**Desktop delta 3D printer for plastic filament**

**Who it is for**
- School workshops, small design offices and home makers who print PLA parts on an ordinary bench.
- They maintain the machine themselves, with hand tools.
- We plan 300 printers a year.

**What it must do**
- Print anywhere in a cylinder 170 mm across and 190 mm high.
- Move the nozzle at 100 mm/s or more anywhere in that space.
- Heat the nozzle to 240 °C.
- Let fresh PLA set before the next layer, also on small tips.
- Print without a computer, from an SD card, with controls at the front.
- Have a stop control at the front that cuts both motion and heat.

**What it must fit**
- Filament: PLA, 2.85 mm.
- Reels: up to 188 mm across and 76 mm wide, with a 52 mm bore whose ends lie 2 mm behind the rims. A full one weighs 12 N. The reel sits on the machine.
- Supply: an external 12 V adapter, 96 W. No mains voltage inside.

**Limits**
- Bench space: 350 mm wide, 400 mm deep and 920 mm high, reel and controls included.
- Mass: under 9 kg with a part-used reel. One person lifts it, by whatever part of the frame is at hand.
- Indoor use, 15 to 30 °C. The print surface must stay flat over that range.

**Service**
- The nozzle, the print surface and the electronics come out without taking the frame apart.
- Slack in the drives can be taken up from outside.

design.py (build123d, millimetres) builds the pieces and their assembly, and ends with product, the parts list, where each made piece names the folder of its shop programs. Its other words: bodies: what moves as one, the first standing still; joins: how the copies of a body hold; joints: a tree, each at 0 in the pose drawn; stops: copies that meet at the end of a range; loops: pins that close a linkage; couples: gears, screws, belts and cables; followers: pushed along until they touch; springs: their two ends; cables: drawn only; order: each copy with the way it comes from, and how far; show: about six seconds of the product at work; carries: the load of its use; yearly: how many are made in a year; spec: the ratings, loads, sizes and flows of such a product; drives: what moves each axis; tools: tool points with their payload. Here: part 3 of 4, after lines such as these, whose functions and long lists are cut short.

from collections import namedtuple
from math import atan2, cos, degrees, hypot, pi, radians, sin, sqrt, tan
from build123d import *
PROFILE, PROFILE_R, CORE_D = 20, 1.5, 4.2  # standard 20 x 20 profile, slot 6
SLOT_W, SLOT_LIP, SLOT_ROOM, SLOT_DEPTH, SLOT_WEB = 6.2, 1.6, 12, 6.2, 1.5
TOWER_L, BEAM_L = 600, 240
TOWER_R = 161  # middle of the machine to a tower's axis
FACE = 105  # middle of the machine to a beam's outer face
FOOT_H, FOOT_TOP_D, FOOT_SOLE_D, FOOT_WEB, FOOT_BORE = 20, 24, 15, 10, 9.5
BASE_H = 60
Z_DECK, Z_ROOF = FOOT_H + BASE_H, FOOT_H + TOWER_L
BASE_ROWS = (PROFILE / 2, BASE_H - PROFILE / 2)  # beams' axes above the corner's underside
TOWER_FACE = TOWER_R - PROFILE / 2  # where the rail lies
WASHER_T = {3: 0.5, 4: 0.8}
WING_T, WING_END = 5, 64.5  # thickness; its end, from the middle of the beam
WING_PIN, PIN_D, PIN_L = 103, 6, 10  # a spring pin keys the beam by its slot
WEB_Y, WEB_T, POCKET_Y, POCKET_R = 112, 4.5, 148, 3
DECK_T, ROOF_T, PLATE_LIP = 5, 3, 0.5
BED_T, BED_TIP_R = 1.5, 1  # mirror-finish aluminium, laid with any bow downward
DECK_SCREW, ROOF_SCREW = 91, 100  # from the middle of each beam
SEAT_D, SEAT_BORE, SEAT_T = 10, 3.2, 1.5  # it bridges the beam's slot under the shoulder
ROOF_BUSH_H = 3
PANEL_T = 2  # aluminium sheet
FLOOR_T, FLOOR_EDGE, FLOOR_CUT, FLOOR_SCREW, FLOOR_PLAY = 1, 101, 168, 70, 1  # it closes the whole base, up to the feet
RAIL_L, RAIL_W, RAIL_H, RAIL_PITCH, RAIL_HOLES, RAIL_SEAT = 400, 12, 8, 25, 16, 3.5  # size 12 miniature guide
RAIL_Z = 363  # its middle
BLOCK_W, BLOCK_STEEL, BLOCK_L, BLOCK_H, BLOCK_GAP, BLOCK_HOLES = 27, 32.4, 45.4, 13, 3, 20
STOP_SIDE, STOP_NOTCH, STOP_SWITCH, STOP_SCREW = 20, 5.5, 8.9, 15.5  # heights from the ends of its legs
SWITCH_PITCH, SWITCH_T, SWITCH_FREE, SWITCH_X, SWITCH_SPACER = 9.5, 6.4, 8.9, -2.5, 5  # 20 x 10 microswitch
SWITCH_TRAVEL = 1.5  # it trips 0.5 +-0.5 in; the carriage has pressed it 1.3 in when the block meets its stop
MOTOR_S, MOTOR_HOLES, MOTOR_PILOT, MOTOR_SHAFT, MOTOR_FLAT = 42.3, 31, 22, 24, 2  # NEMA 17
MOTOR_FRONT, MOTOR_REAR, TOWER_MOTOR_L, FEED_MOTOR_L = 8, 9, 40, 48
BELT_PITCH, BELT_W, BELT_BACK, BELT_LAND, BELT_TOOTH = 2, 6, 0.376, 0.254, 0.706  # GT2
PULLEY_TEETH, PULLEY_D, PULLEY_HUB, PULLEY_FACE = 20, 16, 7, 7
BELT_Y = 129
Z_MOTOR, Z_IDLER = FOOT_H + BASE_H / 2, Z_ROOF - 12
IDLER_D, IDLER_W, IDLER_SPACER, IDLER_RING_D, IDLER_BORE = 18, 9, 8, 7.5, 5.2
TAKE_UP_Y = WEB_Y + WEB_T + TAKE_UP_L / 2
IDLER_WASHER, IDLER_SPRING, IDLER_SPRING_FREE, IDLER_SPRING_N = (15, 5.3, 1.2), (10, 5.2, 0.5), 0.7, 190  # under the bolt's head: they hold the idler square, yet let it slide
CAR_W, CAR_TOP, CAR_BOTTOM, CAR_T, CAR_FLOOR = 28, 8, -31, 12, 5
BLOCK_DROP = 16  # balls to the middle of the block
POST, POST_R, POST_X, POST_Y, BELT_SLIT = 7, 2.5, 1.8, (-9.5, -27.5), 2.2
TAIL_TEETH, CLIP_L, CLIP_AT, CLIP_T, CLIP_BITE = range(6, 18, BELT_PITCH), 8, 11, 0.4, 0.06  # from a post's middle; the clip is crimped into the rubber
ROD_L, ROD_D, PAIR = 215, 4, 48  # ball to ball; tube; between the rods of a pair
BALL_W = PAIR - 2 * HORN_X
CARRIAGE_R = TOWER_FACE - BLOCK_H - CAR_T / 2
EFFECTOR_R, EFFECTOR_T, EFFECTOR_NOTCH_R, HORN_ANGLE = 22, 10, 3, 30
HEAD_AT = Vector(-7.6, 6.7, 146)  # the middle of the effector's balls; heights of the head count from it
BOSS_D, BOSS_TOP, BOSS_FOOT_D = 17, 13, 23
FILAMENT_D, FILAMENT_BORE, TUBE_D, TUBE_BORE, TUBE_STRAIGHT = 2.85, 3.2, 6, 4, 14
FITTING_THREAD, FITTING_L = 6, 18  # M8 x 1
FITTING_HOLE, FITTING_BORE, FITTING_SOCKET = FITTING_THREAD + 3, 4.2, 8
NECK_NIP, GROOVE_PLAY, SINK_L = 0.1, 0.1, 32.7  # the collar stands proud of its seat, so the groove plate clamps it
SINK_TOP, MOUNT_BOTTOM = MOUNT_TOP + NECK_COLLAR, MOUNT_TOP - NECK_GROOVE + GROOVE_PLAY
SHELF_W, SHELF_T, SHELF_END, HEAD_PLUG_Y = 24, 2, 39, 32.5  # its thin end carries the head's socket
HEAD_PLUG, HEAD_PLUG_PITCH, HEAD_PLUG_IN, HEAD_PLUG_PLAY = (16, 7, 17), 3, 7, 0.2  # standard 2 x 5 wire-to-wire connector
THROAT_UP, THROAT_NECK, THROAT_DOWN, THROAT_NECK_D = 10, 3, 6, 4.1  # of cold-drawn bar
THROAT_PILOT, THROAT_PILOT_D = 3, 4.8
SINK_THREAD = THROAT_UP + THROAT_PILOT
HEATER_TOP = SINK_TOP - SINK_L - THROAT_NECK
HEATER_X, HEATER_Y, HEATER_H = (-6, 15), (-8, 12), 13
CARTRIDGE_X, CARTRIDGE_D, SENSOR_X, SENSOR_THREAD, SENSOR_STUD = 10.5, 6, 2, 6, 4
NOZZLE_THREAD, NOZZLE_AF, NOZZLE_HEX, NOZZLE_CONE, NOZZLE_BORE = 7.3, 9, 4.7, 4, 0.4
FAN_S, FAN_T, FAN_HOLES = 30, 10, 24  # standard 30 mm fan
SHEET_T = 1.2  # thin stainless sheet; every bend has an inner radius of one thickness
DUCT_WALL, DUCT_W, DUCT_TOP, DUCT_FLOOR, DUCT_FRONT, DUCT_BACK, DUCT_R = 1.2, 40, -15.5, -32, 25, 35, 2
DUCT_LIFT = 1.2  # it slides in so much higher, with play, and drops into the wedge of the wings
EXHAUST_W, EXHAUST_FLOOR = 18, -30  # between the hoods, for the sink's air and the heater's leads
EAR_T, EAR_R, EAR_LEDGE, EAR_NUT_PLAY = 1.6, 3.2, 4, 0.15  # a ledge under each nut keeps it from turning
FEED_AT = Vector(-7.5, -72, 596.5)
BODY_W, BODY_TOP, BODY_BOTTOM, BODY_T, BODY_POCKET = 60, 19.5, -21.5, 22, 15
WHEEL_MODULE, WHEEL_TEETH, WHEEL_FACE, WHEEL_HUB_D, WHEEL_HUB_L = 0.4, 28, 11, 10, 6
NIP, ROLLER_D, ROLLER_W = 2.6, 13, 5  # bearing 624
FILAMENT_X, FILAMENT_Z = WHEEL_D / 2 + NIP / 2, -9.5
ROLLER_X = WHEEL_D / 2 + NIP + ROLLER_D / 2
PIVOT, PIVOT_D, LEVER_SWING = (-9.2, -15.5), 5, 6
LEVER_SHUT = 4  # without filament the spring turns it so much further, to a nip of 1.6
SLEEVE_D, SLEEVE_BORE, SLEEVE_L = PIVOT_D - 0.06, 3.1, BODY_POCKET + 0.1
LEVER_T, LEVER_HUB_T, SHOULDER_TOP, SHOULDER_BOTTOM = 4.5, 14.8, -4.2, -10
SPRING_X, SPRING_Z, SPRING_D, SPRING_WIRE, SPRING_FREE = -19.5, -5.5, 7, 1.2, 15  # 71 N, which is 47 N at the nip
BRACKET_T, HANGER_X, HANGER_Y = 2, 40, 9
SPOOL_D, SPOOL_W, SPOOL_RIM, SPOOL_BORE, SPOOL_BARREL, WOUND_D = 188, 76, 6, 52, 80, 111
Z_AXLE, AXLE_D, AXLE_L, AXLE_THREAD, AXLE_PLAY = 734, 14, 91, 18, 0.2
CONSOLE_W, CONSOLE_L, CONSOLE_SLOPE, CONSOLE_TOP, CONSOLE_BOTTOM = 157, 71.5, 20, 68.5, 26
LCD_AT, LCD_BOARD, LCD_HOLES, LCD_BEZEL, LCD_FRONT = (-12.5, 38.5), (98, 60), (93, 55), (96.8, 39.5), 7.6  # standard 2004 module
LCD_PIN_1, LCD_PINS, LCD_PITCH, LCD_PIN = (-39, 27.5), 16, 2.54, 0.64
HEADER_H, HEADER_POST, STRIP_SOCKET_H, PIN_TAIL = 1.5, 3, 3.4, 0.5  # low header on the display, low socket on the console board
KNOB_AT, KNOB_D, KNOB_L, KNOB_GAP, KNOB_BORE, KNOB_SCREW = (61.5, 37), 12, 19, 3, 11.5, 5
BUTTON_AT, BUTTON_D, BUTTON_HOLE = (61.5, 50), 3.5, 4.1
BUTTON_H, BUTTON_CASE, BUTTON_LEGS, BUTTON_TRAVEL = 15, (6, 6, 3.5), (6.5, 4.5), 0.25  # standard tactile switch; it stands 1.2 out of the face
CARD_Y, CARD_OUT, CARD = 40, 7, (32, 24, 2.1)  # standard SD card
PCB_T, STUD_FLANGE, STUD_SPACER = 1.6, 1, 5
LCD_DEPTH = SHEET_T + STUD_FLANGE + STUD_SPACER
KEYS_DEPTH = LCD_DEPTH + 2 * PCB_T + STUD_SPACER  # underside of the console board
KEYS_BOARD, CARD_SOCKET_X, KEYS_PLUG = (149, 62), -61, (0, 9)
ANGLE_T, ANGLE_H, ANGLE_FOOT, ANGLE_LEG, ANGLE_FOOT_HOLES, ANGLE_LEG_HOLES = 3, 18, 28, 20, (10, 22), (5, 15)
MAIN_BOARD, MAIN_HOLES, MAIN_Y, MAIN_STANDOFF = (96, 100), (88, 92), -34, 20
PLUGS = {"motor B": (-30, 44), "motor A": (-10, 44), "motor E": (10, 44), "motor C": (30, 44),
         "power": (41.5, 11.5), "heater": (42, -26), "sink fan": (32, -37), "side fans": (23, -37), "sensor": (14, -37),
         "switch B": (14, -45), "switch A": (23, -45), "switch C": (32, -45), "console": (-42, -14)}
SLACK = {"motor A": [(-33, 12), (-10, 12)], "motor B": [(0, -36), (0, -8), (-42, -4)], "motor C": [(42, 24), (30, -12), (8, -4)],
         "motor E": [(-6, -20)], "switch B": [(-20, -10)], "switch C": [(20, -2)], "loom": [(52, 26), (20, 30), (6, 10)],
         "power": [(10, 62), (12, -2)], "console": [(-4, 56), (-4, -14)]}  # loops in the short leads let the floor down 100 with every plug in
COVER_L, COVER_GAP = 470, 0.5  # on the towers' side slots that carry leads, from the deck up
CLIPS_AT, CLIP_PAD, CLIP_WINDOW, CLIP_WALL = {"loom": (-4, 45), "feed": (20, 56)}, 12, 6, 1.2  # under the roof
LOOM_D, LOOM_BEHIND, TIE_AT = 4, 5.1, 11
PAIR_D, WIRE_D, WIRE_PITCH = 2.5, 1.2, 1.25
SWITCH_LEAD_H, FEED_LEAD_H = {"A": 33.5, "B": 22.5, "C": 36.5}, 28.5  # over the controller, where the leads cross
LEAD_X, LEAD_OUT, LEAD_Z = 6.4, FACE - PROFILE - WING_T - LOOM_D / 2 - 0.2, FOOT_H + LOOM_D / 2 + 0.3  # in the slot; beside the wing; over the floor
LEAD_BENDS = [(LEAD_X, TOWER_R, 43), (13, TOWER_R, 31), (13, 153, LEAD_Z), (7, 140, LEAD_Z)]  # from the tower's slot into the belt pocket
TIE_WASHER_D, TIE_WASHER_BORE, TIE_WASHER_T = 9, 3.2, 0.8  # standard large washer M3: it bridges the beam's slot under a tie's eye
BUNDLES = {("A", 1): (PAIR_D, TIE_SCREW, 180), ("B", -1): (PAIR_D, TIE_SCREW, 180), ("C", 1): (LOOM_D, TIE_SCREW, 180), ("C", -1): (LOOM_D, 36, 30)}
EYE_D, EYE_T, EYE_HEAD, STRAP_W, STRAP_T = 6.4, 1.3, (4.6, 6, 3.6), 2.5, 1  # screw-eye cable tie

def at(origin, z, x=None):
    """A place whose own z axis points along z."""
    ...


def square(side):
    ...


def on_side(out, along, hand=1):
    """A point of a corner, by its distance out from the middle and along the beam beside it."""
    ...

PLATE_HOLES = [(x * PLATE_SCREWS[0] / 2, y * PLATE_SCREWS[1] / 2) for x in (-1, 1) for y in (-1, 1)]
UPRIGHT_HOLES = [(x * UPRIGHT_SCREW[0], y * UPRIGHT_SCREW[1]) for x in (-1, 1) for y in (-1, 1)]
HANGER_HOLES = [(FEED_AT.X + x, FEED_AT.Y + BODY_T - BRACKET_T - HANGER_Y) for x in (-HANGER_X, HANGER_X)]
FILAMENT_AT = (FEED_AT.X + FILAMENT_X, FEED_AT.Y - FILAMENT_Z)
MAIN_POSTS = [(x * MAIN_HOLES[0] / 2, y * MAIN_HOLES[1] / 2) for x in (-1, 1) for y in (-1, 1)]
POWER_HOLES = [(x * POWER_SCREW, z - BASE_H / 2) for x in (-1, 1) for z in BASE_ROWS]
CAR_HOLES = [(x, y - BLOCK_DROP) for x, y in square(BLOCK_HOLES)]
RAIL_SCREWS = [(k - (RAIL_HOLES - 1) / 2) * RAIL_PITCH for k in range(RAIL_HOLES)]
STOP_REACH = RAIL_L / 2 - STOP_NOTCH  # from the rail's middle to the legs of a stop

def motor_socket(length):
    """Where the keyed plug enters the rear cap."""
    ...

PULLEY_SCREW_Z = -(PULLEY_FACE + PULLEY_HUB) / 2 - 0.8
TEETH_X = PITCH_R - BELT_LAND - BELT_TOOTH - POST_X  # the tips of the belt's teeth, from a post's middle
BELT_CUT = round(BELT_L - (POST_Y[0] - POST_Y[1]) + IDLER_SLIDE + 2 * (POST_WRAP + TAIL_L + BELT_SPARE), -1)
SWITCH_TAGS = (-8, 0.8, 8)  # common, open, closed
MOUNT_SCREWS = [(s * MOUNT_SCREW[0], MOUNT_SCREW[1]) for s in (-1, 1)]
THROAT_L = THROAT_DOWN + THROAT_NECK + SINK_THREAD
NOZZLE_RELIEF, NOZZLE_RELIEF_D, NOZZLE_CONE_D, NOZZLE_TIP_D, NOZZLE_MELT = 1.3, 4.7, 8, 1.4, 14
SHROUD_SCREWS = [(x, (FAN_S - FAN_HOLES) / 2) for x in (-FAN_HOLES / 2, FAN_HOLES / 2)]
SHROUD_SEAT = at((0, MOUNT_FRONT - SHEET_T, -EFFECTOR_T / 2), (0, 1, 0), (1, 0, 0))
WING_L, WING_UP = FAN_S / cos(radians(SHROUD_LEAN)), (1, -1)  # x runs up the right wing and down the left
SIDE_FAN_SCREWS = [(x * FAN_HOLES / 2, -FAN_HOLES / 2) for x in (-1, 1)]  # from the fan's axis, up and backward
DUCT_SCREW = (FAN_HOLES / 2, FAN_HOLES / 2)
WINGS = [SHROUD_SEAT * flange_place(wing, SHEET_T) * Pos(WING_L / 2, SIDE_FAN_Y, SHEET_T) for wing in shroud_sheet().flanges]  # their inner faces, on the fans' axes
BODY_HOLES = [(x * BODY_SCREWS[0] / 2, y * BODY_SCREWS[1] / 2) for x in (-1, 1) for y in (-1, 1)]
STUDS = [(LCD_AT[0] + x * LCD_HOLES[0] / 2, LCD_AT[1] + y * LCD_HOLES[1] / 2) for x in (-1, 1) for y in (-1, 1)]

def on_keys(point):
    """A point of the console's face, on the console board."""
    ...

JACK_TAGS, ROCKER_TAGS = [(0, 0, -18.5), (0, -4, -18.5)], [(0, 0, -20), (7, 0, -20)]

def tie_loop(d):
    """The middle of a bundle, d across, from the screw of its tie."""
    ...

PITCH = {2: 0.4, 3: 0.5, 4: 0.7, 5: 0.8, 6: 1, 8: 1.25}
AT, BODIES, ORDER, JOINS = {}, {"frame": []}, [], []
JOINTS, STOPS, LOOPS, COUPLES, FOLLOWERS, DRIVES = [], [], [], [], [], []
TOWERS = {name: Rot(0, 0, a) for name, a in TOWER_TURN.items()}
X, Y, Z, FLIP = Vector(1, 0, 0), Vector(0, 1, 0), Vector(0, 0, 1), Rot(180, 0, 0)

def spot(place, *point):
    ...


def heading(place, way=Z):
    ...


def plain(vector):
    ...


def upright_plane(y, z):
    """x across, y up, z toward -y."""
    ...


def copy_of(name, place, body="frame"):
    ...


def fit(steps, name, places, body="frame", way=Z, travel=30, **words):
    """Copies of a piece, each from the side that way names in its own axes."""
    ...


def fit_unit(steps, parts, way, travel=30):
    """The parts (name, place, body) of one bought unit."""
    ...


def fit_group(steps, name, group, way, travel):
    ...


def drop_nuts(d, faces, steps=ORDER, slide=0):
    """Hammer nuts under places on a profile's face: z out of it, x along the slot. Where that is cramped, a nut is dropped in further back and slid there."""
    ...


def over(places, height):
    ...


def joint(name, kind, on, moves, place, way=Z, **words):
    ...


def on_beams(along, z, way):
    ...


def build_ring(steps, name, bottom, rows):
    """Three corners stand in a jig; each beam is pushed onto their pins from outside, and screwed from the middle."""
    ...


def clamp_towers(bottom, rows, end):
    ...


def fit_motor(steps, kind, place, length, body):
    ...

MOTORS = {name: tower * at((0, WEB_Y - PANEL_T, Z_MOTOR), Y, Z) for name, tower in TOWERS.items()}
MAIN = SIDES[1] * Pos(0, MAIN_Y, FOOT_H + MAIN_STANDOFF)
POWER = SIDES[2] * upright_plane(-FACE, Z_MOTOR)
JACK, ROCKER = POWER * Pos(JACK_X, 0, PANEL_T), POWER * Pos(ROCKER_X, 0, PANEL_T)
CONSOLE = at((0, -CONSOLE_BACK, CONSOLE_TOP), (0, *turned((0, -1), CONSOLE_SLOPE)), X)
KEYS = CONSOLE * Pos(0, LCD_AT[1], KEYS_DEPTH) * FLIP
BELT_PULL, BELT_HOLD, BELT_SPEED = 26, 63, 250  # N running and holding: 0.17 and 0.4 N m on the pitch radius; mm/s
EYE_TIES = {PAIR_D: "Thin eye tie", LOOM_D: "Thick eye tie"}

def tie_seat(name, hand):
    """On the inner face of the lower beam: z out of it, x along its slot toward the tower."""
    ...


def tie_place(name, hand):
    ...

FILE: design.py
def build_base():
    build_ring(ORDER, "Base corner", FOOT_H, BASE_ROWS)
    seats = [tie_seat(*way) for way in BUNDLES]
    drop_nuts(3, seats, slide=5)
    fit(ORDER, "Large washer M3", seats, travel=10)
    for way, (d, *_) in BUNDLES.items():
        fit(ORDER, EYE_TIES[d], [tie_place(*way)], travel=10)
    fit(ORDER, "Button screw M3x6", over(seats, TIE_WASHER_T + EYE_T), travel=10)
    for name, motor in MOTORS.items():
        group, body, plate, pulley = [], "pulley " + name, motor * Rot(0, 0, 90), motor * Pos(0, 0, BELT_Y - WEB_Y + PANEL_T)
        _, stator, _, shaft = fit_motor(group, "Tower", motor, TOWER_MOTOR_L, body)
        fit(group, "Motor plate", [plate])
        fit(group, "Button screw M3x6", [motor * Pos(x, y, PANEL_T) for x, y in square(MOTOR_HOLES)])
        fit(group, "Pulley", [pulley], body)
        fit(group, "Set screw M3x5", [pulley * at((0, MOTOR_FLAT + 5, PULLEY_SCREW_Z), Y), pulley * at((2.5 + 5, 0, PULLEY_SCREW_Z), X)], body)
        fit_group(ORDER, "drive " + name, group, -heading(motor), 32)
        fit(ORDER, "Button screw M3x6", [plate * Pos(x, y) * FLIP for x, y in PLATE_HOLES], travel=TOWER_MOTOR_L + 8)
        joint("motor " + name, "hinge", "frame", body, pulley, -Z)
        DRIVES.append({"joint": name, "by": [stator, shaft], "rated": BELT_PULL, "peak": BELT_HOLD, "speed": BELT_SPEED})


def build_controller():
    """It goes in last: every lead is plugged in while the floor lies below the open base, and then the floor is raised."""
    seats, group = on_beams(FLOOR_SCREW, FOOT_H, -Z), []
    posts = [MAIN * Pos(x, y, -MAIN_STANDOFF) for x, y in MAIN_POSTS]
    drop_nuts(4, seats)
    fit(group, "Floor", [Pos(0, 0, FOOT_H - FLOOR_T)])
    fit(group, "Standoff", posts)
    fit(group, "Button screw M3x6", over([post * FLIP for post in posts], FLOOR_T))
    fit(group, "Controller", [MAIN])
    fit(group, "Button screw M3x6", over(posts, MAIN_STANDOFF + PCB_T))
    fit_group(ORDER, "controller", group, -Z, 50)
    fit(ORDER, "Button screw M4x6", over(seats, FLOOR_T))


def build_power_plate():
    seats, group = [POWER * Pos(x, y) for x, y in POWER_HOLES], []
    drop_nuts(4, seats)
    plate, = fit(group, "Power plate", [POWER])
    fit(group, "Power socket", [JACK])
    fit(group, "Socket nut", [JACK * Pos(0, 0, -PANEL_T) * FLIP])
    housing, _ = fit_unit(group, [("Power switch", ROCKER, "frame"), ("Rocker", ROCKER, "rocker")], heading(ROCKER))
    JOINS.append([housing, plate, "snap"])
    joint("power", "hinge", "frame", "rocker", ROCKER * Pos(0, 0, 1), Y, range=[0, 20], holds_by=["Rocker-1", housing])
    fit_group(ORDER, "power plate", group, heading(POWER), 30)
    fit(ORDER, "Button screw M4x6", over(seats, PANEL_T))

def build_console():
    angles = [at((s * (CONSOLE_W / 2 - SHEET_T - 2 * ANGLE_T), -FACE, FOOT_H + BASE_ROWS[0]), -Y, s * X) for s in (-1, 1)]
    seats, group, board, module = [angle * Pos(-s, 0) for angle in angles for s in ANGLE_FOOT_HOLES], [], [], []
    drop_nuts(4, seats)
    fit(ORDER, "Console bracket", angles)
    fit(ORDER, "Button screw M4x8", over(seats, ANGLE_T))
    studs, display = [CONSOLE * Pos(x, y, SHEET_T) for x, y in STUDS], CONSOLE * Pos(*LCD_AT, LCD_DEPTH) * FLIP
    encoder, socket, knob = KEYS * Pos(*on_keys(KNOB_AT), PCB_T), KEYS * Pos(on_keys((CARD_SOCKET_X, CARD_Y))), CONSOLE * Pos(*KNOB_AT, -KNOB_GAP) * FLIP
    button = KEYS * Pos(*on_keys(BUTTON_AT), PCB_T)
    fit(board, "Console board", [KEYS])
    fit(board, "Socket strip", [KEYS * Pos(*on_keys(LCD_AT), PCB_T)])
    fit_unit(board, [("Encoder", encoder, "frame"), ("Encoder shaft", encoder, "knob")], heading(encoder))
    fit_unit(board, [("Stop switch", button, "frame"), ("Stop button", button, "stop button")], heading(button))
    fit(board, "Card socket", [socket], way=-Z)
    # Each board is soldered on the bench; the studs then guide the socket onto the display's pins
    fit_unit(module, [("Display " + part, display, "frame") for part in ("board", "bezel", "glass")], heading(display))
    fit(module, "Pin header", [display * Pos(0, 0, -PCB_T)], way=-Z)
    fit(group, "Console", [CONSOLE])
    JOINS.extend([stud, "Console-1", "weld"] for stud in fit(group, "Weld stud", studs))
    fit(group, "Spacer M3x5", over(studs, STUD_FLANGE))
    fit_group(group, "display", module, heading(CONSOLE), 30)
    fit(group, "Spacer M3x5", over(studs, STUD_FLANGE + STUD_SPACER + PCB_T))
    fit_group(group, "console board", board, heading(CONSOLE), 45)
    fit(group, "Nut M3", over(studs, KEYS_DEPTH - SHEET_T))
    fit(group, "Knob", [knob], "knob")
    fit(group, "Set screw M3x4", [knob * at((0, 1.5 + 4, KNOB_SCREW), Y)], "knob")
    JOINS.extend([part + "-1", "Console board-1", "solder"] for part in ("Socket strip", "Encoder", "Stop switch", "Card socket"))
    JOINS.append(["Pin header-1", "Display board-1", "solder"])
    fit_group(ORDER, "console", group, -Y, 40)
    fit(ORDER, "Button screw M3x6", [angle * at((2 * ANGLE_T + SHEET_T, 0, 2 * ANGLE_T + s), X) for angle in angles for s in ANGLE_LEG_HOLES])
    fit(ORDER, "Memory card", [socket], "card", way=-X)
    joint("knob", "hinge", "frame", "knob", knob)
    joint("stop", "slide", "frame", "stop button", button * Pos(0, 0, BUTTON_H), -Z, range=[0, BUTTON_TRAVEL])
    joint("card", "slide", "frame", "card", socket, -X, range=[0, CARD[0]], loose=True)


def build_deck():
    """Bed and deck lie loose on each other, so that each can grow by itself: the screws are drawn tight on their seats, and only their springs press on the bed."""
    seats = on_beams(DECK_SCREW, Z_DECK, Z)
    drop_nuts(3, seats)
    fit(ORDER, "Deck", [Pos(0, 0, Z_DECK)])
    fit(ORDER, "Screw seat", seats)
    fit(ORDER, "Bed", [Pos(0, 0, Z_DECK + DECK_T)])
    fit(ORDER, "Wave spring", over(seats, DECK_T + BED_T))
    fit(ORDER, "Shoulder screw", over(seats, SEAT_T))


# ---------------------------------------------------------------- towers
def ball_height(tower):
    """Where a carriage's balls stand for the head at HEAD_AT."""
    span = spot(tower, 0, CARRIAGE_R - EFFECTOR_R) - HEAD_AT
    return HEAD_AT.Z + sqrt(ROD_L ** 2 - span.X ** 2 - span.Y ** 2)


CARRIAGES = {name: tower * upright_plane(TOWER_FACE - BLOCK_H, ball_height(tower)) for name, tower in TOWERS.items()}
COVER_Z = Z_DECK + DECK_T + COVER_GAP + COVER_L / 2
SWITCH_ON_RAIL = Pos(0, STOP_REACH + STOP_SWITCH, DECK_T + SWITCH_SPACER) * Rot(0, 0, 180)


def build_tower(name):
    """Each tower is fitted out lying flat, its rail set central by a gauge and its leads taped into their slots, and is then lowered through the deck, their plugs first."""
    body, carriage, rail, group = "carriage " + name, CARRIAGES[name], TOWERS[name] * upright_plane(TOWER_FACE, RAIL_Z), []
    height = carriage.position.Z - BLOCK_DROP - RAIL_Z
    block, stops = rail * Pos(0, height), [rail * Rot(0, 0, a) * Pos(0, STOP_REACH) for a in (180, 0)]
    seats = [stop * Pos(0, STOP_SCREW) * Rot(0, 0, 90) for stop in stops]
    tower, = fit(group, "Tower", [TOWERS[name] * Pos(0, TOWER_R, FOOT_H)])
    fit(group, "Tapped strip", [rail * Pos(0, 0, -SLOT_LIP)], way=Y, travel=TOWER_L)
    _, *runner = fit_unit(group, [("Rail", rail, "frame"), ("Guide block", block, body), ("Block caps", block, body), *[("Wiper", block * Rot(0, 0, a), body) for a in (180, 0)]], heading(rail))
    covered = [y for y in RAIL_SCREWS if abs(y - height) < BLOCK_L / 2 + 3]
    fit(group, "Cap screw M3x8", [rail * Pos(0, y, RAIL_SEAT) for y in RAIL_SCREWS if y not in covered])
    fit(group, "Cap screw M3x8", [rail * Pos(0, y, RAIL_SEAT) for y in covered], aside={part: [0, 0, 2 * BLOCK_L] for part in runner})
    drop_nuts(3, seats, group)  # each stop has its own nut, and is slid against the rail's end wherever that is cut
    plates = fit(group, "Rail stop", stops)
    fit(group, "Cap screw M3x10", over(seats, DECK_T))
    switch = rail * SWITCH_ON_RAIL
    holes = [switch * Pos(s * SWITCH_PITCH / 2, 0) for s in (-1, 1)]
    fit(group, "Spacer M2x5", over(holes, -SWITCH_SPACER))
    _, plunger = fit_unit(group, [("End switch", switch, "frame"), ("Switch plunger", switch, "plunger " + name)], heading(switch))
    fit(group, "Pan screw M2x16", over(holes, SWITCH_T))
    slide, = fit(group, "Carriage", [carriage], body)
    fit(group, "Cap screw M3x8", [carriage * Pos(x, y, CAR_FLOOR) for x, y in CAR_HOLES], body)
    fit_group(ORDER, "tower " + name, group, Z, BASE_H + 15)
    covers = [TOWERS[name] * at((hand * PROFILE / 2, TOWER_R, COVER_Z), hand * X, Z) for carrier, hand in BUNDLES if carrier == name]
    JOINS.extend([cover, tower, "snap"] for cover in fit(ORDER, "Slot cover", covers, travel=5))
    ends = [round(s * (STOP_REACH - BLOCK_L / 2) - height, 3) for s in (-1, 1)]
    joint(name, "slide", "frame", body, block, Y, range=ends)
    STOPS.extend({"joint": name, "at": end, "between": [wiper, plate]} for end, wiper, plate in zip(ends, runner[2:], plates))
    joint("switch " + name, "slide", "frame", "plunger " + name, switch * Pos(SWITCH_X, SWITCH_FREE, SWITCH_T / 2), -Y, range=[0, SWITCH_TRAVEL])
    FOLLOWERS.append({"joint": "switch " + name, "between": [plunger, slide], "toward": -1})


def stand_towers():
    for name in TOWERS:
        build_tower(name)
    clamp_towers(FOOT_H, BASE_ROWS, -1)
    # Before the feet go on, the leads are bent over into the corners' slots from below, drawn taut and tied
    feet = [tower * Pos(0, TOWER_R, 0) for tower in TOWERS.values()]
    fit(ORDER, "Foot", feet, way=-Z)
    fit(ORDER, "Cap screw M5x20", [foot * Pos(0, 0, FOOT_H - FOOT_WEB) * FLIP for foot in feet], travel=35)


def build_top():
    ring = []
    build_ring(ring, "Top corner", Z_ROOF - PROFILE, [PROFILE / 2])
    for name, tower in TOWERS.items():
        bolt = tower * at((0, WEB_Y, Z_IDLER), Y, Z)
        idler = bolt * Pos(0, 0, BELT_Y - WEB_Y)
        fit(ring, "Idler spacer", [bolt * Pos(0, 0, WEB_T)], way=X)
        fit_unit(ring, [("Idler bearing", idler * Pos(0, 0, -IDLER_W / 2), "frame"), ("Idler", idler, "idler " + name)], Z)
        fit(ring, "Lock nut M5", [idler * Pos(0, 0, IDLER_W / 2)], way=X)
        fit(ring, "Large washer M5", [bolt * FLIP])
        fit(ring, "Disc spring", over([bolt * FLIP], IDLER_WASHER[2]))
        fit(ring, "Cap screw M5x30", over([bolt * FLIP], IDLER_WASHER[2] + IDLER_SPRING[2]), travel=35)  # a quarter turn past touch
        joint("idler " + name, "hinge", "frame", "idler " + name, idler, -Z)
    fit_group(ORDER, "top ring", ring, Z, PROFILE + 10)
    clamp_towers(Z_ROOF - PROFILE, [PROFILE / 2], 1)


def thread_belts():
    for k, (name, tower) in enumerate(TOWERS.items(), 1):
        ORDER.append({"put": [copy_of("Belt", tower * upright_plane(BELT_Y, Z_MOTOR))], "in_place": "threaded"})
        for y, turn in zip(POST_Y, (Pos(), FLIP)):
            post = CARRIAGES[name] * Pos(POST_X, y, TOWER_FACE - BLOCK_H - BELT_Y) * turn
            end = copy_of("Belt end", post, "carriage " + name)
            ORDER.append({"put": [end], "in_place": "wound"})
            clip, = fit(ORDER, "Belt clip", [post * Pos(TEETH_X + BELT_TOOTH / 2, CLIP_AT)], "carriage " + name, Y, 15)
            JOINS.extend([[end, f"Carriage-{k}", "tie"], [clip, end, "clamp"]])
        COUPLES.append({"follows": "motor " + name, "drive": name, "ratio": 360 / (PULLEY_TEETH * BELT_PITCH), "between": [f"Pulley-{k}", f"Carriage-{k}"], "belt": f"Belt-{k}"})
        COUPLES.append({"follows": "idler " + name, "drive": "motor " + name, "between": [f"Idler-{k}", f"Pulley-{k}"], "belt": f"Belt-{k}"})


# ---------------------------------------------------------------- head and rods
HEAD = Pos(HEAD_AT)
HEATER = HEAD * Pos(0, 0, HEATER_TOP - HEATER_H / 2)
CARTRIDGE, SENSOR = (HEATER * at((x, HEATER_Y[1], 0), Y, X) for x in (CARTRIDGE_X, SENSOR_X))
SHROUD = HEAD * SHROUD_SEAT
HEAD_SOCKET = HEAD * Pos(0, HEAD_PLUG_Y, MOUNT_BOTTOM + SHELF_T)
FANS = {"sink fan": SHROUD * Pos(0, FAN_S / 2) * FLIP,
        **{name: HEAD * wing * Pos(0, 0, -SHEET_T) * FLIP for name, wing in zip(("right fan", "left fan"), WINGS)}}
ROD_SWING = 30


def fit_fan(steps, name):
    parts = fit_unit(steps, [("Fan frame", FANS[name], "effector"), ("Fan rotor", FANS[name], name)], heading(FANS[name]))
    joint(name, "hinge", "effector", name, FANS[name])
    DRIVES.append({"joint": name, "by": parts, "rated": 0.0003, "peak": 0.0006, "speed": 8500 * 6})


def build_head():
    head, mount, hot, shroud = [], [], [], []
    plate, = fit(mount, "Groove plate", [HEAD], "effector")
    fit(mount, "Heat sink", [HEAD * Pos(0, 0, SINK_TOP - SINK_L)], "effector", -Y)
    fit(mount, "Throat", [HEAD * Pos(0, 0, HEATER_TOP - THROAT_DOWN)], "effector", -Z)
    JOINS.append([*fit(mount, "Head socket", [HEAD_SOCKET], "effector"), plate, "snap"])
    fit(head, "Effector", [HEAD], "effector")
    fit_group(head, "groove mount", mount, -Z, 15)
    fit(head, "Cap screw M3x12", [HEAD * Pos(x, y, MOUNT_BOTTOM) * FLIP for x, y in MOUNT_SCREWS], "effector", travel=45)
    fit(hot, "Heater block", [HEATER], "effector")
    fit(hot, "Heater cartridge", [CARTRIDGE], "effector")
    fit(hot, "Set screw M3x3", [HEATER * at((CARTRIDGE_X, 0, 0.02 - CARTRIDGE_D / 2 - 3), -Z)], "effector")
    fit(hot, "Thermistor", [SENSOR], "effector")
    fit_group(head, "heater", hot, -Z, 10)
    # The block is held square on the throat's thread, and the nozzle, drawn up against the throat, locks it so
    fit(head, "Nozzle", [HEAD * Pos(0, 0, HEATER_TOP - THROAT_DOWN - NOZZLE_THREAD)], "effector", -Z)
    fit(head, "Tube fitting", [HEAD * Pos(0, 0, BOSS_TOP)], "effector")
    fit(shroud, "Fan bracket", [SHROUD], "effector")
    for name, up in zip(("right fan", "left fan"), WING_UP):
        holes = [FANS[name] * Pos(up * x, -y) for x, y in SIDE_FAN_SCREWS]
        fit_fan(shroud, name)
        fit(shroud, "Pan screw M3x14", over(holes, FAN_T), "effector")
        fit(shroud, "Nut M3", over([hole * FLIP for hole in holes], SHEET_T), "effector", travel=6)
    fit_group(head, "fans", shroud, -Y, 50)
    fit_fan(head, "sink fan")
    fit(head, "Cap screw M3x16", [SHROUD * Pos(x, y, -FAN_T) * FLIP for x, y in SHROUD_SCREWS], "effector")
    head.append({"put": [copy_of("Fan duct", HEAD, "effector")], "path": [plain(DUCT_LIFT * Z), plain(60 * Y)]})  # it passes under the heater's leads
    for wing, up in zip(WINGS, WING_UP):
        ear = HEAD * wing * Pos(up * DUCT_SCREW[0], DUCT_SCREW[1])
        fit(head, "Nut M3", over([ear * Rot(0, 0, 90)], EAR_T), "effector", X)
        fit(head, "Cap screw M3x16", over([ear * FLIP], SHEET_T + FAN_T), "effector")
    fit_group(ORDER, "head", head, -Y, 200)


def build_rods():
    for name, tower in TOWERS.items():
        for side, s in (("left", -1), ("right", 1)):
            body, group, out = f"rod {name} {side}", [], heading(tower, s * X)
            low, high = spot(HEAD * tower, s * PAIR / 2, EFFECTOR_R), spot(CARRIAGES[name], s * PAIR / 2, 0, CAR_T / 2)
            along = (high - low).normalized()
            rod = at(low, along, out - along * out.dot(along))
            ends = [(rod, at(low, out), "effector"), (rod * Pos(0, 0, ROD_L) * FLIP, at(high, out), "carriage " + name)]
            tube, = fit(group, "Rod", [rod], body)
            for eye, ball, holder in ends:
                JOINS.append([fit_unit(group, [("Rod end", eye, body), ("Ball", ball, holder)], -heading(eye))[0], tube, "glue"])
            fit_group(ORDER, body, group, out, 3)
            for _, ball, holder in ends:
                fit(ORDER, "Pan screw M3x14", over([ball], BALL_W / 2), holder, travel=18)
            joint(body, "ball", "carriage " + name, body, ends[1][1], range=[-ROD_SWING, ROD_SWING])
            if (name, side) == ("A", "left"):
                joint("effector", "ball", body, "effector", ends[0][1], range=[-ROD_SWING, ROD_SWING])
            else:
                LOOPS.append({"between": [body, "effector"], "type": "ball", "at": plain(low), "axis": plain(out)})


# ---------------------------------------------------------------- extruder, roof and spool
FEED = at(FEED_AT, -Y, X)
FEED_MOTOR = FEED * Pos(0, 0, -BODY_T - BRACKET_T) * Rot(0, 0, 90)
FEED_OUTLET = FEED * at((FILAMENT_X, BODY_BOTTOM, FILAMENT_Z), -Y, X)
SPRING = FEED * at((SPRING_X, SHOULDER_TOP, SPRING_Z), Y, X)
INLET = Pos(*FILAMENT_AT, Z_ROOF + ROOF_T)
SPOOL = at((0, 0, Z_AXLE), X, Y)


def build_extruder(roof):
    extruder, feeder, lever = [], [], []
    wheel, pivot, roller = FEED * Pos(0, 0, -1 - WHEEL_FACE) * Rot(0, 0, 90), FEED * Pos(*PIVOT, -BODY_POCKET), FEED * Pos(ROLLER_X, 0, FILAMENT_Z - ROLLER_W / 2)
    fit(extruder, "Extruder bracket", [FEED * Pos(0, 0, -BODY_T - BRACKET_T)])
    _, stator, _, shaft = fit_motor(extruder, "Feed", FEED_MOTOR, FEED_MOTOR_L, "feed")
    fit(extruder, "Button screw M3x6", [FEED * Pos(x, y, -BODY_T) for x, y in square(MOTOR_HOLES)])
    fit(extruder, "Drive wheel", [wheel], "feed")
    fit(extruder, "Set screw M3x3", [wheel * at((0, MOTOR_FLAT + 3, -WHEEL_HUB_L / 2), Y)], "feed")
    arm, = fit(lever, "Lever", [FEED], "lever")
    fit_unit(lever, [("Roller inner ring", roller, "lever"), ("Roller", roller, "roller")], -heading(FEED))
    fit(lever, "Bright cap screw M4x14", [FEED * Pos(ROLLER_X, 0)], "lever")
    fit(lever, "Thin nut M4", [roller * FLIP], "lever")
    JOINS.append([*fit(lever, "Dowel 3x8", [SPRING * Pos(0, 0, SHOULDER_BOTTOM - SHOULDER_TOP)], "lever"), arm, "press"])
    spring, = fit(lever, "Spring", [SPRING])
    block, = fit(feeder, "Extruder body", [FEED])
    fit_group(feeder, "lever", lever, heading(FEED), 20)
    JOINS.append([*fit(feeder, "Dowel 3x18", [SPRING * Pos(0, 0, BODY_TOP - SHOULDER_TOP - 18)]), block, "press"])
    fit(feeder, "Pivot sleeve", [pivot])
    fit(feeder, "Washer M3", over([pivot], SLEEVE_L))
    fit(feeder, "Pan screw M3x22", over([pivot], SLEEVE_L + WASHER_T[3]))
    fit(feeder, "Tube fitting", [FEED_OUTLET])
    fit_group(extruder, "feeder", feeder, heading(FEED), 30)
    fit(extruder, "Cap screw M3x8", [FEED * Pos(x, y, -BODY_T - BRACKET_T) * FLIP for x, y in BODY_HOLES], travel=55)
    fit_group(roof, "extruder", extruder, -Z, 30)
    joint("feed", "hinge", "frame", "feed", FEED, -Z)
    joint("lever", "hinge", "frame", "lever", pivot, -Z, range=[-LEVER_SHUT, LEVER_SWING], holds_by="load")
    joint("roller", "hinge", "lever", "roller", roller)
    STOPS.extend({"joint": "lever", "at": end, "between": [arm, block]} for end in (-LEVER_SHUT, LEVER_SWING))
    DRIVES.append({"joint": "feed", "by": [stator, shaft], "rated": 0.3, "peak": 0.5, "speed": 400})


def build_roof():
    roof, spool, seats = [], [], on_beams(ROOF_SCREW, Z_ROOF, Z)
    fit(roof, "Roof", [Pos(0, 0, Z_ROOF)])
    JOINS.extend([clip, "Roof-1", "glue"] for clip in fit(roof, "Cable clip", [Pos(x, y, Z_ROOF) * FLIP for x, y in CLIPS_AT.values()], travel=10))
    build_extruder(roof)
    uprights = [at((s * (AXLE_L / 2 + PANEL_T), 0, Z_AXLE), -s * X, -s * Y) for s in (-1, 1)]
    fit(roof, "Upright", uprights, way=Y)
    fit(roof, "Washer M4", [Pos(x, y, Z_ROOF + ROOF_T) for x, y in HANGER_HOLES] + [Pos(x, y, Z_ROOF) * FLIP for x, y in UPRIGHT_HOLES], travel=10)  # they spare the acrylic
    for holes, above, below in ((HANGER_HOLES, WASHER_T[4], BRACKET_T), (UPRIGHT_HOLES, PANEL_T, WASHER_T[4])):
        fit(roof, "Cap screw M4x12", [Pos(x, y, Z_ROOF + ROOF_T + above) for x, y in holes])
        fit(roof, "Lock nut M4", [Pos(x, y, Z_ROOF - below) * FLIP for x, y in holes], travel=10)
    JOINS.append([*fit(roof, "Inlet guide", [INLET]), "Extruder body-1", "press"])
    drop_nuts(4, seats)
    fit_group(ORDER, "roof", roof, Z, 80)
    fit(ORDER, "Roof bush", over(seats, ROOF_T))
    fit(ORDER, "Cap screw M4x10", over(seats, ROOF_T + ROOF_BUSH_H))
    # Each belt is drawn to 14 N by its screw, 0.5 mm a turn: its free run then sounds at 40 Hz. More would pass the motor's rated side load.
    # The idler's bolt needs no loosening: its disc spring lets it slide
    take_ups = [tower * Pos(0, TAKE_UP_Y, Z_ROOF + ROOF_T) for tower in TOWERS.values()]
    fit(ORDER, "Washer M3", take_ups)
    fit(ORDER, "Cap screw M3x10", over(take_ups, WASHER_T[3]))
    fit_unit(spool, [("Spool", SPOOL, "spool"), ("Filament", SPOOL, "spool")], Z)
    fit(spool, "Spool hub", over([SPOOL, SPOOL * FLIP], SPOOL_W / 2), "spool")
    fit(spool, "Axle", [SPOOL], travel=AXLE_L + 5)
    fit_group(ORDER, "spool", spool, Z, SPOOL_D)
    fit(ORDER, "Cap screw M8x16", [upright * FLIP for upright in uprights])
    joint("spool", "hinge", "frame", "spool", SPOOL)


# ---------------------------------------------------------------- feed tube
TUBE_FOOT, TUBE_HEAD = HEAD * Pos(0, 0, BOSS_TOP + FITTING_L), FEED_OUTLET * Pos(0, 0, FITTING_L) * FLIP  # the fittings' mouths, z upward
TUBE_BOW = {"effector": at((2.5, -26, 236), (0.45, -0.8, 1), (1, 0, -0.45)), "frame": at((28, -86, 490), (-0.6, 0.45, 1), (1, 0, 0.6))}
TIES = {"effector": TUBE_FOOT * Pos(0, 0, TIE_AT), "frame": TUBE_HEAD * Pos(0, 0, -TIE_AT)}


def dress_cables():
    for k, (body, mouth) in enumerate((("effector", TUBE_FOOT), ("frame", TUBE_HEAD * FLIP)), 1):
        JOINS.append([*fit(ORDER, "Feed tube end", [mouth], body, travel=FITTING_SOCKET + 4), f"Tube fitting-{k}", "crimp"])
    plug = copy_of("Head plug", HEAD_SOCKET * Pos(0, 0, HEAD_PLUG[2] / 2), "effector")
    ORDER.append({"put": [plug], "path": [[0, 0, 90], [173, 100, 0]]})
    JOINS.append([plug, "Head socket-1", "snap"])
    ORDER.append({"put": [copy_of("Cable tie", place, body) for body, place in TIES.items()], "in_place": "tied"})


build_base()
build_deck()
stand_towers()
build_top()
thread_belts()
build_head()
build_rods()
build_roof()
dress_cables()
build_power_plate()
build_console()
build_controller()


# ================================================================ cables
def run(corners, radius, body="frame"):
    """Straight from corner to corner, with round bends."""
    ways = [(b - a).normalized() for a, b in zip(corners, corners[1:])]
    points = [(corners[0], ways[0])]
    for k, (into, out) in enumerate(zip(ways, ways[1:]), 1):
        room = min((corners[k] - corners[j]).length * (0.95 if j in (0, len(ways)) else 0.49) for j in (k - 1, k + 1))
        back = min(radius * tan(radians(into.get_angle(out) / 2)), room)
        points += [(corners[k] - into * back, into), (corners[k] + out * back, out)]
    return [[body, plain(p), plain(way)] for p, way in points + [(corners[-1], ways[-1])]]


def curve(points, first, last, body="frame"):
    """A free curve that leaves along first and arrives along last."""
    points = [Vector(p) for p in points]
    ways = [Vector(first)] + [c - a for a, c in zip(points, points[2:])] + [Vector(last)]
    return [[body, plain(p), plain(way.normalized())] for p, way in zip(points, ways)]


def cable(d, colour, *stretches):
    return {"d": d, "finish": colour + " plastic", "through": [point for stretch in stretches for point in stretch]}


def to_plug(name, pin=0, height=24):
    """By its service loop, if it has one, and from above into a keyed plug on the controller."""
    x, y = PLUGS[name]
    return [spot(MAIN, u + pin, v + pin, height) for u, v in SLACK.get(name, [])] + [spot(MAIN, x + pin, y, z) for z in (height, PCB_T + 0.5)]


def alongside(corners, offset):
    """The corners of one lead of a bundle; offset is its place across the bundle's first stretch."""
    ways = [(b - a).normalized() for a, b in zip(corners, corners[1:])]
    points = [corners[0] + offset]
    for corner, into, out in zip(corners[1:], ways, ways[1:] + ways[-1:]):
        mitre = (into + out).normalized()
        points.append(corner + offset - into * offset.dot(mitre) / into.dot(mitre))
        offset -= mitre * 2 * offset.dot(mitre)
    return points


def down_tower(name, hand, lane, z, height, wide=1):
    """Into a tower's side slot at height z, down it to the socket's window, over the floor through the corner's slots, and up through its tie."""
    tower, tie, (x, y) = TOWERS[name], tie_place(name, hand), lane
    loop, rise = spot(tie, tie_loop(BUNDLES[name, hand][0])), heading(tie, Y)
    foot, top = (loop + rise * (level - loop.Z) / rise.Z for level in (LEAD_Z, MAIN.position.Z + height))
    corners = [(LEAD_X, TOWER_R, z - 12 * wide), *LEAD_BENDS, (*on_side(LEAD_OUT, WING_END), LEAD_Z)]
    line = [spot(tower, hand * u, v, w) for u, v, w in corners] + [foot, top]
    return [spot(tower, hand * (13 + 2 * wide + x), TOWER_R + y, z), *alongside(line, spot(tower, hand * x, y, 0))]


def through_clip(name):
    x, y = CLIPS_AT[name]
    return [Vector(x, y + s * CLIP_PAD, Z_ROOF - CLIP_WALL - CLIP_WINDOW / 2) for s in (-1, 1)]


def behind_tube(body, place):
    """The loom, upward past a place on the feed tube."""
    return [[body, plain(spot(place, 0, LOOM_BEHIND, s)), plain(heading(place))] for s in (-2, 2)]


def tower_leads():
    for k, (name, tower) in enumerate(TOWERS.items()):
        socket = MOTORS[name] * Pos(motor_socket(TOWER_MOTOR_L))
        plug = spot(socket, 0, -10, 0)
        yield cable(3, "black", run([spot(socket, 0, 2.5, 0), plug, plug + (19 + 3 * (k % 2)) * Z, *to_plug("motor " + name, height=29 + 3 * (k % 2))], 9))
        hand, switch = -1 if name == "B" else 1, tower * upright_plane(TOWER_FACE, RAIL_Z) * SWITCH_ON_RAIL
        for pin, x in zip((-1, 1), SWITCH_TAGS[::2]):
            tag = spot(switch, x, -9.3, SWITCH_T / 2)
            start = [tag, tag + (10 + pin) * Z, spot(tower, hand * 16, 148, tag.Z + 10 + pin)]
            lane, height = (pin * WIRE_PITCH / 2, -WIRE_PITCH if name == "C" else 0), SWITCH_LEAD_H[name] + 0.75 * pin
            yield cable(WIRE_D, "black", run(start + down_tower(name, hand, lane, 578, height) + to_plug("switch " + name, 1.25 * pin, height), 4))


def feed_leads():
    socket = FEED_MOTOR * Pos(motor_socket(FEED_MOTOR_L))
    for k, colour in enumerate(("red", "blue", "yellow", "pink")):
        step, lane = k - 1.5, (WIRE_PITCH * (k % 2 - 0.5), WIRE_PITCH * (k // 2))
        loop = [spot(socket, 2 * step, 2.5, 0), (43, -18 - 3 * step, 604 + 2 * step), (65 + 2 * step, -10, 596 + 1.5 * step), (60 + 2 * step, 12, 588 + step), (36, 30, 594 + step)]
        rear = [*[point + Vector(lane[0], 0, lane[1] - WIRE_PITCH / 2) for point in through_clip("feed")], Vector(17 + step, 88, 595 + step), Vector(17 + step, 146, 595 + step)]
        height = FEED_LEAD_H + WIRE_PITCH * step
        yield cable(WIRE_D, colour, curve(loop, X, (-1, 1, 0.7)), run(rear + down_tower("C", 1, lane, 588, height) + to_plug("motor E", 2.5 * step, height), 4))


def head_pin(column, row, drop=0):
    """So far under a pin of the head's socket."""
    return spot(HEAD_SOCKET, column * HEAD_PLUG_PITCH, row * HEAD_PLUG_PITCH / 2, -HEAD_PLUG[2] / 2 - drop)

def head_leads():
    """Each part's two leads end in the socket on the groove plate, so that none of them flexes; the loom leaves its plug and follows the feed tube."""
    for s in (-1, 1):
        for d, colour, exit, column in ((1.6, "red", CARTRIDGE * Pos(1.2 * s, 0, 3), 2), (0.8, "white", SENSOR * Pos(s, 0, 4), 0)):
            x = column * HEAD_PLUG_PITCH - 1 + s  # up in front of the duct's funnel, and back between its hoods
            rise = [spot(HEAD, (exit.position.X - HEAD_AT.X + x) / 2, DUCT_FRONT - 4, EXHAUST_FLOOR - 7), spot(HEAD, x, DUCT_FRONT - 0.5, EXHAUST_FLOOR + 3.5 - s / 2)]
            yield cable(d, colour, curve([exit.position, *rise, head_pin(column, s)], Y, Z, "effector"))
        colour = "red" if s > 0 else "black"
        for name, corner, column, loop in (("sink fan", (-15, 0.6 * s, 3), -1, [(-23, -17, -11), (-24, -16, 2), (-12, -15, 14), (-12, 8, 18), (-14, 28, 12), (-16, 38, -8), (-9, 38, -26)]),
                                           ("left fan", (0.6 * s, -15, 3), -2, [(-23, 33, -22), (-17, 38, -24), (-8, 37, -26)]),
                                           ("right fan", (0.6 * s, -15, 3), 1, [(26, 27, -15), (42, 22, 2), (45, 15, 24), (27, 12, 49), (12, 15, 34), (14, 28, 12), (16, 38, -8), (9, 38, -26)])):
            points = [spot(FANS[name], corner)] + [spot(HEAD, x + 0.6 * s, y, z) for x, y, z in loop] + [head_pin(column, s, 5), head_pin(column, s)]
            yield cable(1, colour, curve(points[:-1], heading(FANS[name], -X if name == "sink fan" else -Y), Z, "effector"), [["effector", plain(points[-1]), plain(Z)]])
    clip = through_clip("loom")
    top = [spot(TIES["frame"], 0, LOOM_BEHIND, 3), spot(TIES["frame"], 0, LOOM_BEHIND, 8), Vector(0, -40, 568), Vector(clip[0].X, 16, 568), Vector(clip[0].X, 16, clip[0].Z), clip[1], Vector(-17, 88, 594), Vector(-17, 140, 594)]
    fan_out = spot(MAIN, 30, -14, 24)
    yield cable(LOOM_D, "black", [["effector", plain(spot(HEAD_SOCKET, 0, 0, HEAD_PLUG[2] / 2 + HEAD_PLUG_IN)), plain(Z)]], behind_tube("effector", TIES["effector"]),
                *[behind_tube(*station) for station in TUBE_BOW.items()], behind_tube("frame", TIES["frame"])[:1],
                run(top + down_tower("C", -1, (0, 0), 584, 24, wide=2) + [spot(MAIN, u, v, 24) for u, v in SLACK["loom"]] + [fan_out], 12))
    for name, d, pitch in (("heater", 1.6, 3.96), ("sink fan", 1, 2), ("side fans", 1, 2.54), ("sensor", 0.8, 2.5)):
        for pin in (-pitch / 2, pitch / 2):
            yield cable(d, "red" if pin > 0 else "black", run([fan_out, *to_plug(name, pin)], 5))


def supply_leads():
    (centre, sleeve), (near, far) = ([spot(place, tag) for tag in tags] for place, tags in ((JACK, JACK_TAGS), (ROCKER, ROCKER_TAGS)))
    inward = -heading(POWER)
    yield cable(2.2, "red", run([centre, centre + 16 * inward, near + 14.5 * inward, near], 7))
    for colour, tag, pin in (("red", far, -2.5), ("black", sleeve, 2.5)):
        bend = tag + 24 * inward
        yield cable(2.2, colour, run([tag, bend, Vector(bend.X, bend.Y, 76), *to_plug("power", pin, 36)], 7))
    plug = KEYS * Pos(KEYS_PLUG)
    yield cable(1, "grey", run([spot(plug, 0, 0, -0.5), spot(plug, 0, 0, -13), Vector(0, -110, 34), Vector(0, -110, 50), Vector(0, -72, 50), Vector(0, -64, 66), *to_plug("console", height=26)], 4))


def tube_span():
    """The feed tube between its two ends."""
    stations = [("effector", TUBE_FOOT * Pos(0, 0, TUBE_STRAIGHT)), *TUBE_BOW.items(), ("frame", TUBE_HEAD * Pos(0, 0, -TUBE_STRAIGHT))]
    yield cable(TUBE_D, "white", [[body, plain(place.position), plain(heading(place))] for body, place in stations])


def filament_path():
    """The filament from the reel to where it enters the feed tube."""
    reel = [(-3, 50.5, Z_AXLE + 27), (-10, 12, Z_AXLE + 66), (-22, -32, Z_AXLE + 62), (-27, -64, Z_AXLE + 14), (-28, -66, Z_AXLE - 50), (-22, -65, 652)]
    yield cable(FILAMENT_D, "black", curve(reel + [INLET.position], (0, -0.5, 1), -Z), [["frame", plain(spot(TUBE_HEAD, 0, 0, FITTING_SOCKET)), plain(-Z)]])


# ================================================================ pieces
ORANGE, BLACK = "#e8500f anodised aluminium", "blackened steel"


def made(name, material, finish, **words):
    return {name: {"folder": name.lower().replace(" ", "_"), "material": material, "finish": finish, **words}}


def bought(name, sold_as, material, finish, grams, **words):
    return {name: {"bought": sold_as, "material": material, "finish": finish, "grams": grams, **words}}


def thread(d, start, end, male=False, pitch=None):
    return {"male": male, "d": d, "pitch": pitch or PITCH[d], "from": list(start), "to": list(end)}


def motor_pieces(kind, length, torque, grams):
    name = f"stepper motor NEMA 17, 42 x {length}, D shaft 5, {torque} N m, 1.2 A, with keyed socket"
    return {**bought(kind + " motor caps", name, "die-cast aluminium", "aluminium", 53, threads=[thread(3, (x, y, 0), (x, y, -4.5)) for x, y in square(MOTOR_HOLES)]),
            **bought(kind + " motor stator", name, "laminated steel", "black paint", grams),
            **bought(kind + " motor socket", name, "PA6", "white plastic", 0.4),
            **bought(kind + " motor shaft", name, "stainless steel 303", "ground steel", 4)}


def fasteners():
    """The screws and plain nuts of carriages, rods, head and extruder, and all set screws but the heater's, go in with thread locker;
    the fan duct's two take a cyanoacrylate grade for plastics, which doesn't crack ABS."""
    kinds = {"Cap screw": ("ISO4762", BLACK), "Bright cap screw": ("ISO4762", "stainless steel"), "Button screw": ("ISO7380", "zinc steel"), "Pan screw": ("ISO7045", "stainless steel"),
             "Countersunk screw": ("ISO10642", "zinc steel"), "Set screw": ("ISO4026", BLACK), "Nut": ("ISO4032", "zinc steel"), "Thin nut": ("ISO4035", "zinc steel"),
             "Lock nut": ("ISO10511", "zinc steel"), "Washer": ("ISO7089", "zinc steel"), "Dowel": ("ISO2338", "ground steel")}
    return {name: {"bought": f"{kinds[kind][0]} {size}", "finish": kinds[kind][1]} for name in AT for kind, _, size in [name.rpartition(" ")] if kind in kinds}


GUIDE = "profile rail and carriage miniature 12, long, 400 long, 3.72 kN"
BELT = f"timing belt round-tooth 2 mm, 6 wide, open, {BELT_CUT:.0f} long"
IDLER = "idler pulley GT2, 20 teeth, 6 mm belt, with ball bearings, bore 5"
SWITCH = "microswitch 20 x 10 x 6.4, pin plunger, 5 A, solder tags"
ROD_END = "ball link, nylon with steel ball, bore 3, for 4 mm tube"
FAN = "axial fan with brushless motor, 30 x 30 x 10, 12 V 0.8 W, 7 m3/h"
REEL = f"reel of PLA filament {FILAMENT_D}, {SPOOL_D} x {SPOOL_W}, bore {SPOOL_BORE}, part used"
DISPLAY = "character or graphic LCD module 2004, 20 x 4, 98 x 60, 5 V"
ENCODER = "EC11 rotary encoder, 20 detents, flat shaft 20, push switch"
POWER_SOCKET = "DC barrel socket, panel 5.5 x 2.5, M12, 24 V 10 A"
POWER_SWITCH = "rectangular rocker switch 21 x 15, cut-out 19.2 x 13, 1-pole, 10 A"
STOP_SWITCH_SOLD = f"tactile switch 6 x 6 x {BUTTON_H}, through-hole, 1.6 N"
EXTRUSION, BAR, SHEET, STAINLESS = "aluminium 6063-T6", "aluminium 6061-T6", "aluminium 5052-H32", "stainless steel 304"

PIECES = {
    **made("Tower", EXTRUSION, ORANGE), **made("Beam", EXTRUSION, ORANGE),
    **made("Base corner", EXTRUSION, ORANGE), **made("Top corner", EXTRUSION, ORANGE),
    **made("Foot", BAR, "aluminium"), **made("Deck", "acrylic", "clear"), **made("Bed", SHEET, "polished aluminium"), **made("Screw seat", STAINLESS, "stainless steel"),
    **made("Roof", "acrylic", "black plastic"), **made("Floor", SHEET, "aluminium"), **made("Power plate", SHEET, "aluminium"),
    **made("Motor plate", SHEET, "aluminium"), **made("Idler spacer", BAR, "aluminium"), **made("Tapped strip", "mild steel S235", BLACK),
    **made("Rail stop", "acrylic", "clear"), **made("Carriage", BAR, ORANGE), **made("Effector", BAR, ORANGE), **made("Groove plate", BAR, "#1a1a1c anodised aluminium"),
    **made("Heat sink", BAR, "aluminium", threads=[thread(6, (0, 0, 0), (0, 0, SINK_THREAD))]),
    **made("Throat", "stainless steel 303", "stainless steel", threads=[thread(6, (0, 0, 0), (0, 0, THROAT_DOWN), True), thread(6, (0, 0, THROAT_L - SINK_THREAD), (0, 0, THROAT_L - THROAT_PILOT), True)]),
    **made("Nozzle", "brass C360", "brass", threads=[thread(6, (0, 0, NOZZLE_RELIEF), (0, 0, NOZZLE_THREAD), True)]),
    **made("Heater block", BAR, ORANGE, threads=[thread(6, (0, 0, -HEATER_H / 2), (0, 0, HEATER_H / 2))]),
    **made("Fan duct", "ABS", "black plastic"),
    **made("Fan bracket", STAINLESS, "stainless steel"), **made("Extruder body", BAR, "#1a1a1c anodised aluminium"), **made("Lever", BAR, "aluminium"),
    **made("Pivot sleeve", "brass C360", "brass"), **made("Spring", "spring steel", BLACK), **made("Drive wheel", "brass C360", "brass"),
    **made("Extruder bracket", SHEET, "aluminium"), **made("Inlet guide", "acetal (POM)", "black plastic"), **made("Upright", SHEET, "aluminium"), **made("Axle", BAR, "aluminium"),
    **made("Spool hub", "acetal (POM)", "black plastic"), **made("Console", STAINLESS, "stainless steel"), **made("Console bracket", STAINLESS, "stainless steel"),
    **made("Knob", BAR, "aluminium"), **made("Console board", "FR4", "red plastic"), **made("Controller", "FR4", "green plastic"),
    **motor_pieces("Tower", TOWER_MOTOR_L, 0.4, 223), **motor_pieces("Feed", FEED_MOTOR_L, 0.5, 313),
    **bought("Rail", GUIDE, "bearing steel 100Cr6", "ground steel", 260),
    **bought("Guide block", GUIDE, "bearing steel 100Cr6", "ground steel", 50, threads=[thread(3, (x, y, BLOCK_H), (x, y, BLOCK_H - 3.5)) for x, y in square(BLOCK_HOLES)]),
    **bought("Block caps", GUIDE, "acetal (POM)", "#0f5a48 plastic", 3.6), **bought("Wiper", GUIDE, "rubber NBR", "#8c2a22 plastic", 0.2),
    **bought("Pulley", "GT2 timing pulley, 20 teeth, for 6 mm belt, bore 5, tapped for two set screws", BAR, "aluminium", 6,
             threads=[thread(3, (2.5 * x, 2.5 * y, PULLEY_SCREW_Z), (8 * x, 8 * y, PULLEY_SCREW_Z)) for x, y in ((1, 0), (0, 1))]),
    **bought("Idler", IDLER, BAR, "aluminium", 2), **bought("Idler bearing", IDLER, "bearing steel 100Cr6", "steel", 2),
    **bought("Spring pin", f"slotted spring pin ISO 8752 {PIN_D} x {PIN_L}, heavy duty, 26 kN", "spring steel", BLACK, 1.3),
    **bought("Belt", BELT, "rubber", "black rubber", 9, flexible=True), **bought("Belt end", BELT + ", its end", "rubber", "black rubber", 0.3, flexible=True),
    **bought("Belt clip", "crimp clip for 6 mm GT2 belt, 8 long", "brass C260", "nickel", 0.5),
    **bought("End switch", SWITCH, "PBT-GF30", "black plastic", 1.6), **bought("Switch plunger", SWITCH, "PBT-GF30", "red plastic", 0.02),
    **bought("Rod", "carbon tube 4 x 2, cut to 201", "carbon fibre", "black plastic", 2.9),
    **bought("Rod end", ROD_END, "PA6", "black plastic", 0.4), **bought("Ball", ROD_END, "steel", "chrome", 1.1),
    **bought("Heater cartridge", "ceramic cartridge heater 6 x 20, 12 V 40 W", STAINLESS, "stainless steel", 3),
    **bought("Thermistor", "NTC thermistor 100 k in an M3 stud, 300 C", "brass C360", "brass", 1, threads=[thread(3, (0, 0, 0), (0, 0, -SENSOR_STUD), True)]),
    **bought("Tube fitting", f"compression fitting M8 x 1 for 6 mm tube, bored {FITTING_BORE}", "brass C360", "nickel", 12, threads=[thread(8, (0, 0, 0), (0, 0, -FITTING_THREAD), True, 1)]),
    **bought("Feed tube end", f"PTFE tube {TUBE_D} x {TUBE_BORE}, one length of 450 for both ends", "PTFE", "white plastic", 0.7),
    **bought("Head socket", "wire-to-wire connector 2 x 5, pitch 3, keyed, 5 A: panel socket with crimp pins", "PA6", "black plastic", 2.5),
    **bought("Head plug", "wire-to-wire connector 2 x 5, pitch 3, keyed, 5 A: latching plug with crimp contacts", "PA6", "black plastic", 2),
    **bought("Fan frame", FAN, "PBT-GF30", "black plastic", 5.2), **bought("Fan rotor", FAN, "PBT-GF30", "black plastic", 3.6),
    "Roller inner ring": {"bought": "BEARING 624"}, "Roller": {"bought": "BEARING 624"},
    **bought("Spool", REEL, "PS", "black plastic", 210), **bought("Filament", REEL, "PLA", "black plastic", 305),
    **bought("Display board", DISPLAY, "FR4", "green paint", 18), **bought("Display bezel", DISPLAY, "steel DC01", "black paint", 15), **bought("Display glass", DISPLAY, "glass", "#1c3a78 plastic", 34),
    **bought("Pin header", f"pin header 1 x {LCD_PINS}, pitch {LCD_PITCH}, low profile: body {HEADER_H}, posts {HEADER_POST}", "PBT-GF30", "black plastic", 0.6),
    **bought("Socket strip", f"socket strip 1 x {LCD_PINS}, pitch {LCD_PITCH}, low profile: {STRIP_SOCKET_H} high, for square posts {LCD_PIN}", "PBT-GF30", "black plastic", 0.8),
    **bought("Encoder", ENCODER, "zinc", "zinc steel", 4.5), **bought("Encoder shaft", ENCODER, BAR, "aluminium", 1.4),
    **bought("Stop switch", STOP_SWITCH_SOLD, "PA6", "black plastic", 0.25), **bought("Stop button", STOP_SWITCH_SOLD, "acetal (POM)", "black plastic", 0.15),
    **bought("Card socket", "SD card socket, surface mount", STAINLESS, "stainless steel", 2), **bought("Memory card", "SD memory card", "ABS", "black plastic", 2),
    **bought("Power socket", POWER_SOCKET, "PA6-GF30", "black plastic", 2.6, threads=[thread(12, (0, 0, -14), (0, 0, 0), True, 1)]),
    **bought("Socket nut", "panel nut M12 x 1", "brass C360", "nickel", 2, threads=[thread(12, (0, 0, 0), (0, 0, 4.3), pitch=1)]),
    **bought("Power switch", POWER_SWITCH, "PA6", "black plastic", 3), **bought("Rocker", POWER_SWITCH, "PA6", "black plastic", 1),
    **bought("Standoff", "brass standoff M3 x 20, hexagon 5.5, tapped through", "brass C360", "brass", 3.5, threads=[thread(3, (0, 0, z), (0, 0, MAIN_STANDOFF / 2)) for z in (0, MAIN_STANDOFF)]),
    **bought("Weld stud", "weld stud M3 x 20, ISO 13918 PT, stainless A2", STAINLESS, "stainless steel", 1, threads=[thread(3, (0, 0, 2), (0, 0, 20), True)]),
    **bought("Spacer M2x5", "round spacer M2 x 5, bore 2.2, outside 4, nylon", "PA6", "white plastic", 0.05),
    **bought("Spacer M3x5", "round spacer M3 x 5, bore 3.2, outside 6, nylon", "PA6", "white plastic", 0.1),
    **bought("Slot cover", f"cover strip for profile slot 6, PP, cut to {COVER_L}", "PP", "#e8500f plastic", 2.65, flexible=True),
    **bought("Cable clip", "self-adhesive cable clip 12 x 12, for bundles to 6, nylon", "PA6", "black plastic", 0.4),
    **bought("Cable tie", "cable tie 2.5 x 100, nylon, 80 N", "PA6", "white plastic", 0.2, flexible=True),
    **{name: entry for d, name in EYE_TIES.items() for name, entry in bought(name, f"screw-eye cable tie {STRAP_W} x 100 for M3, nylon, 80 N, closed on {d}", "PA6", "white plastic", 0.3, flexible=True).items()},
    **bought("Large washer M3", f"large or penny washer ISO7093 M3, {TIE_WASHER_D} x {TIE_WASHER_T}, zinc steel", "mild steel", "zinc steel", 0.35),
    **bought("Large washer M5", f"large or penny washer ISO7093 M5, {IDLER_WASHER[0]} x {IDLER_WASHER[2]}, zinc steel", "mild steel", "zinc steel", 1.5),
    **bought("Disc spring", f"disc spring {IDLER_SPRING[0]} x {IDLER_SPRING[1]} x 0.4, free {IDLER_SPRING_FREE}, {IDLER_SPRING_N} N at {IDLER_SPRING[2]}", "spring steel", BLACK, 0.2),
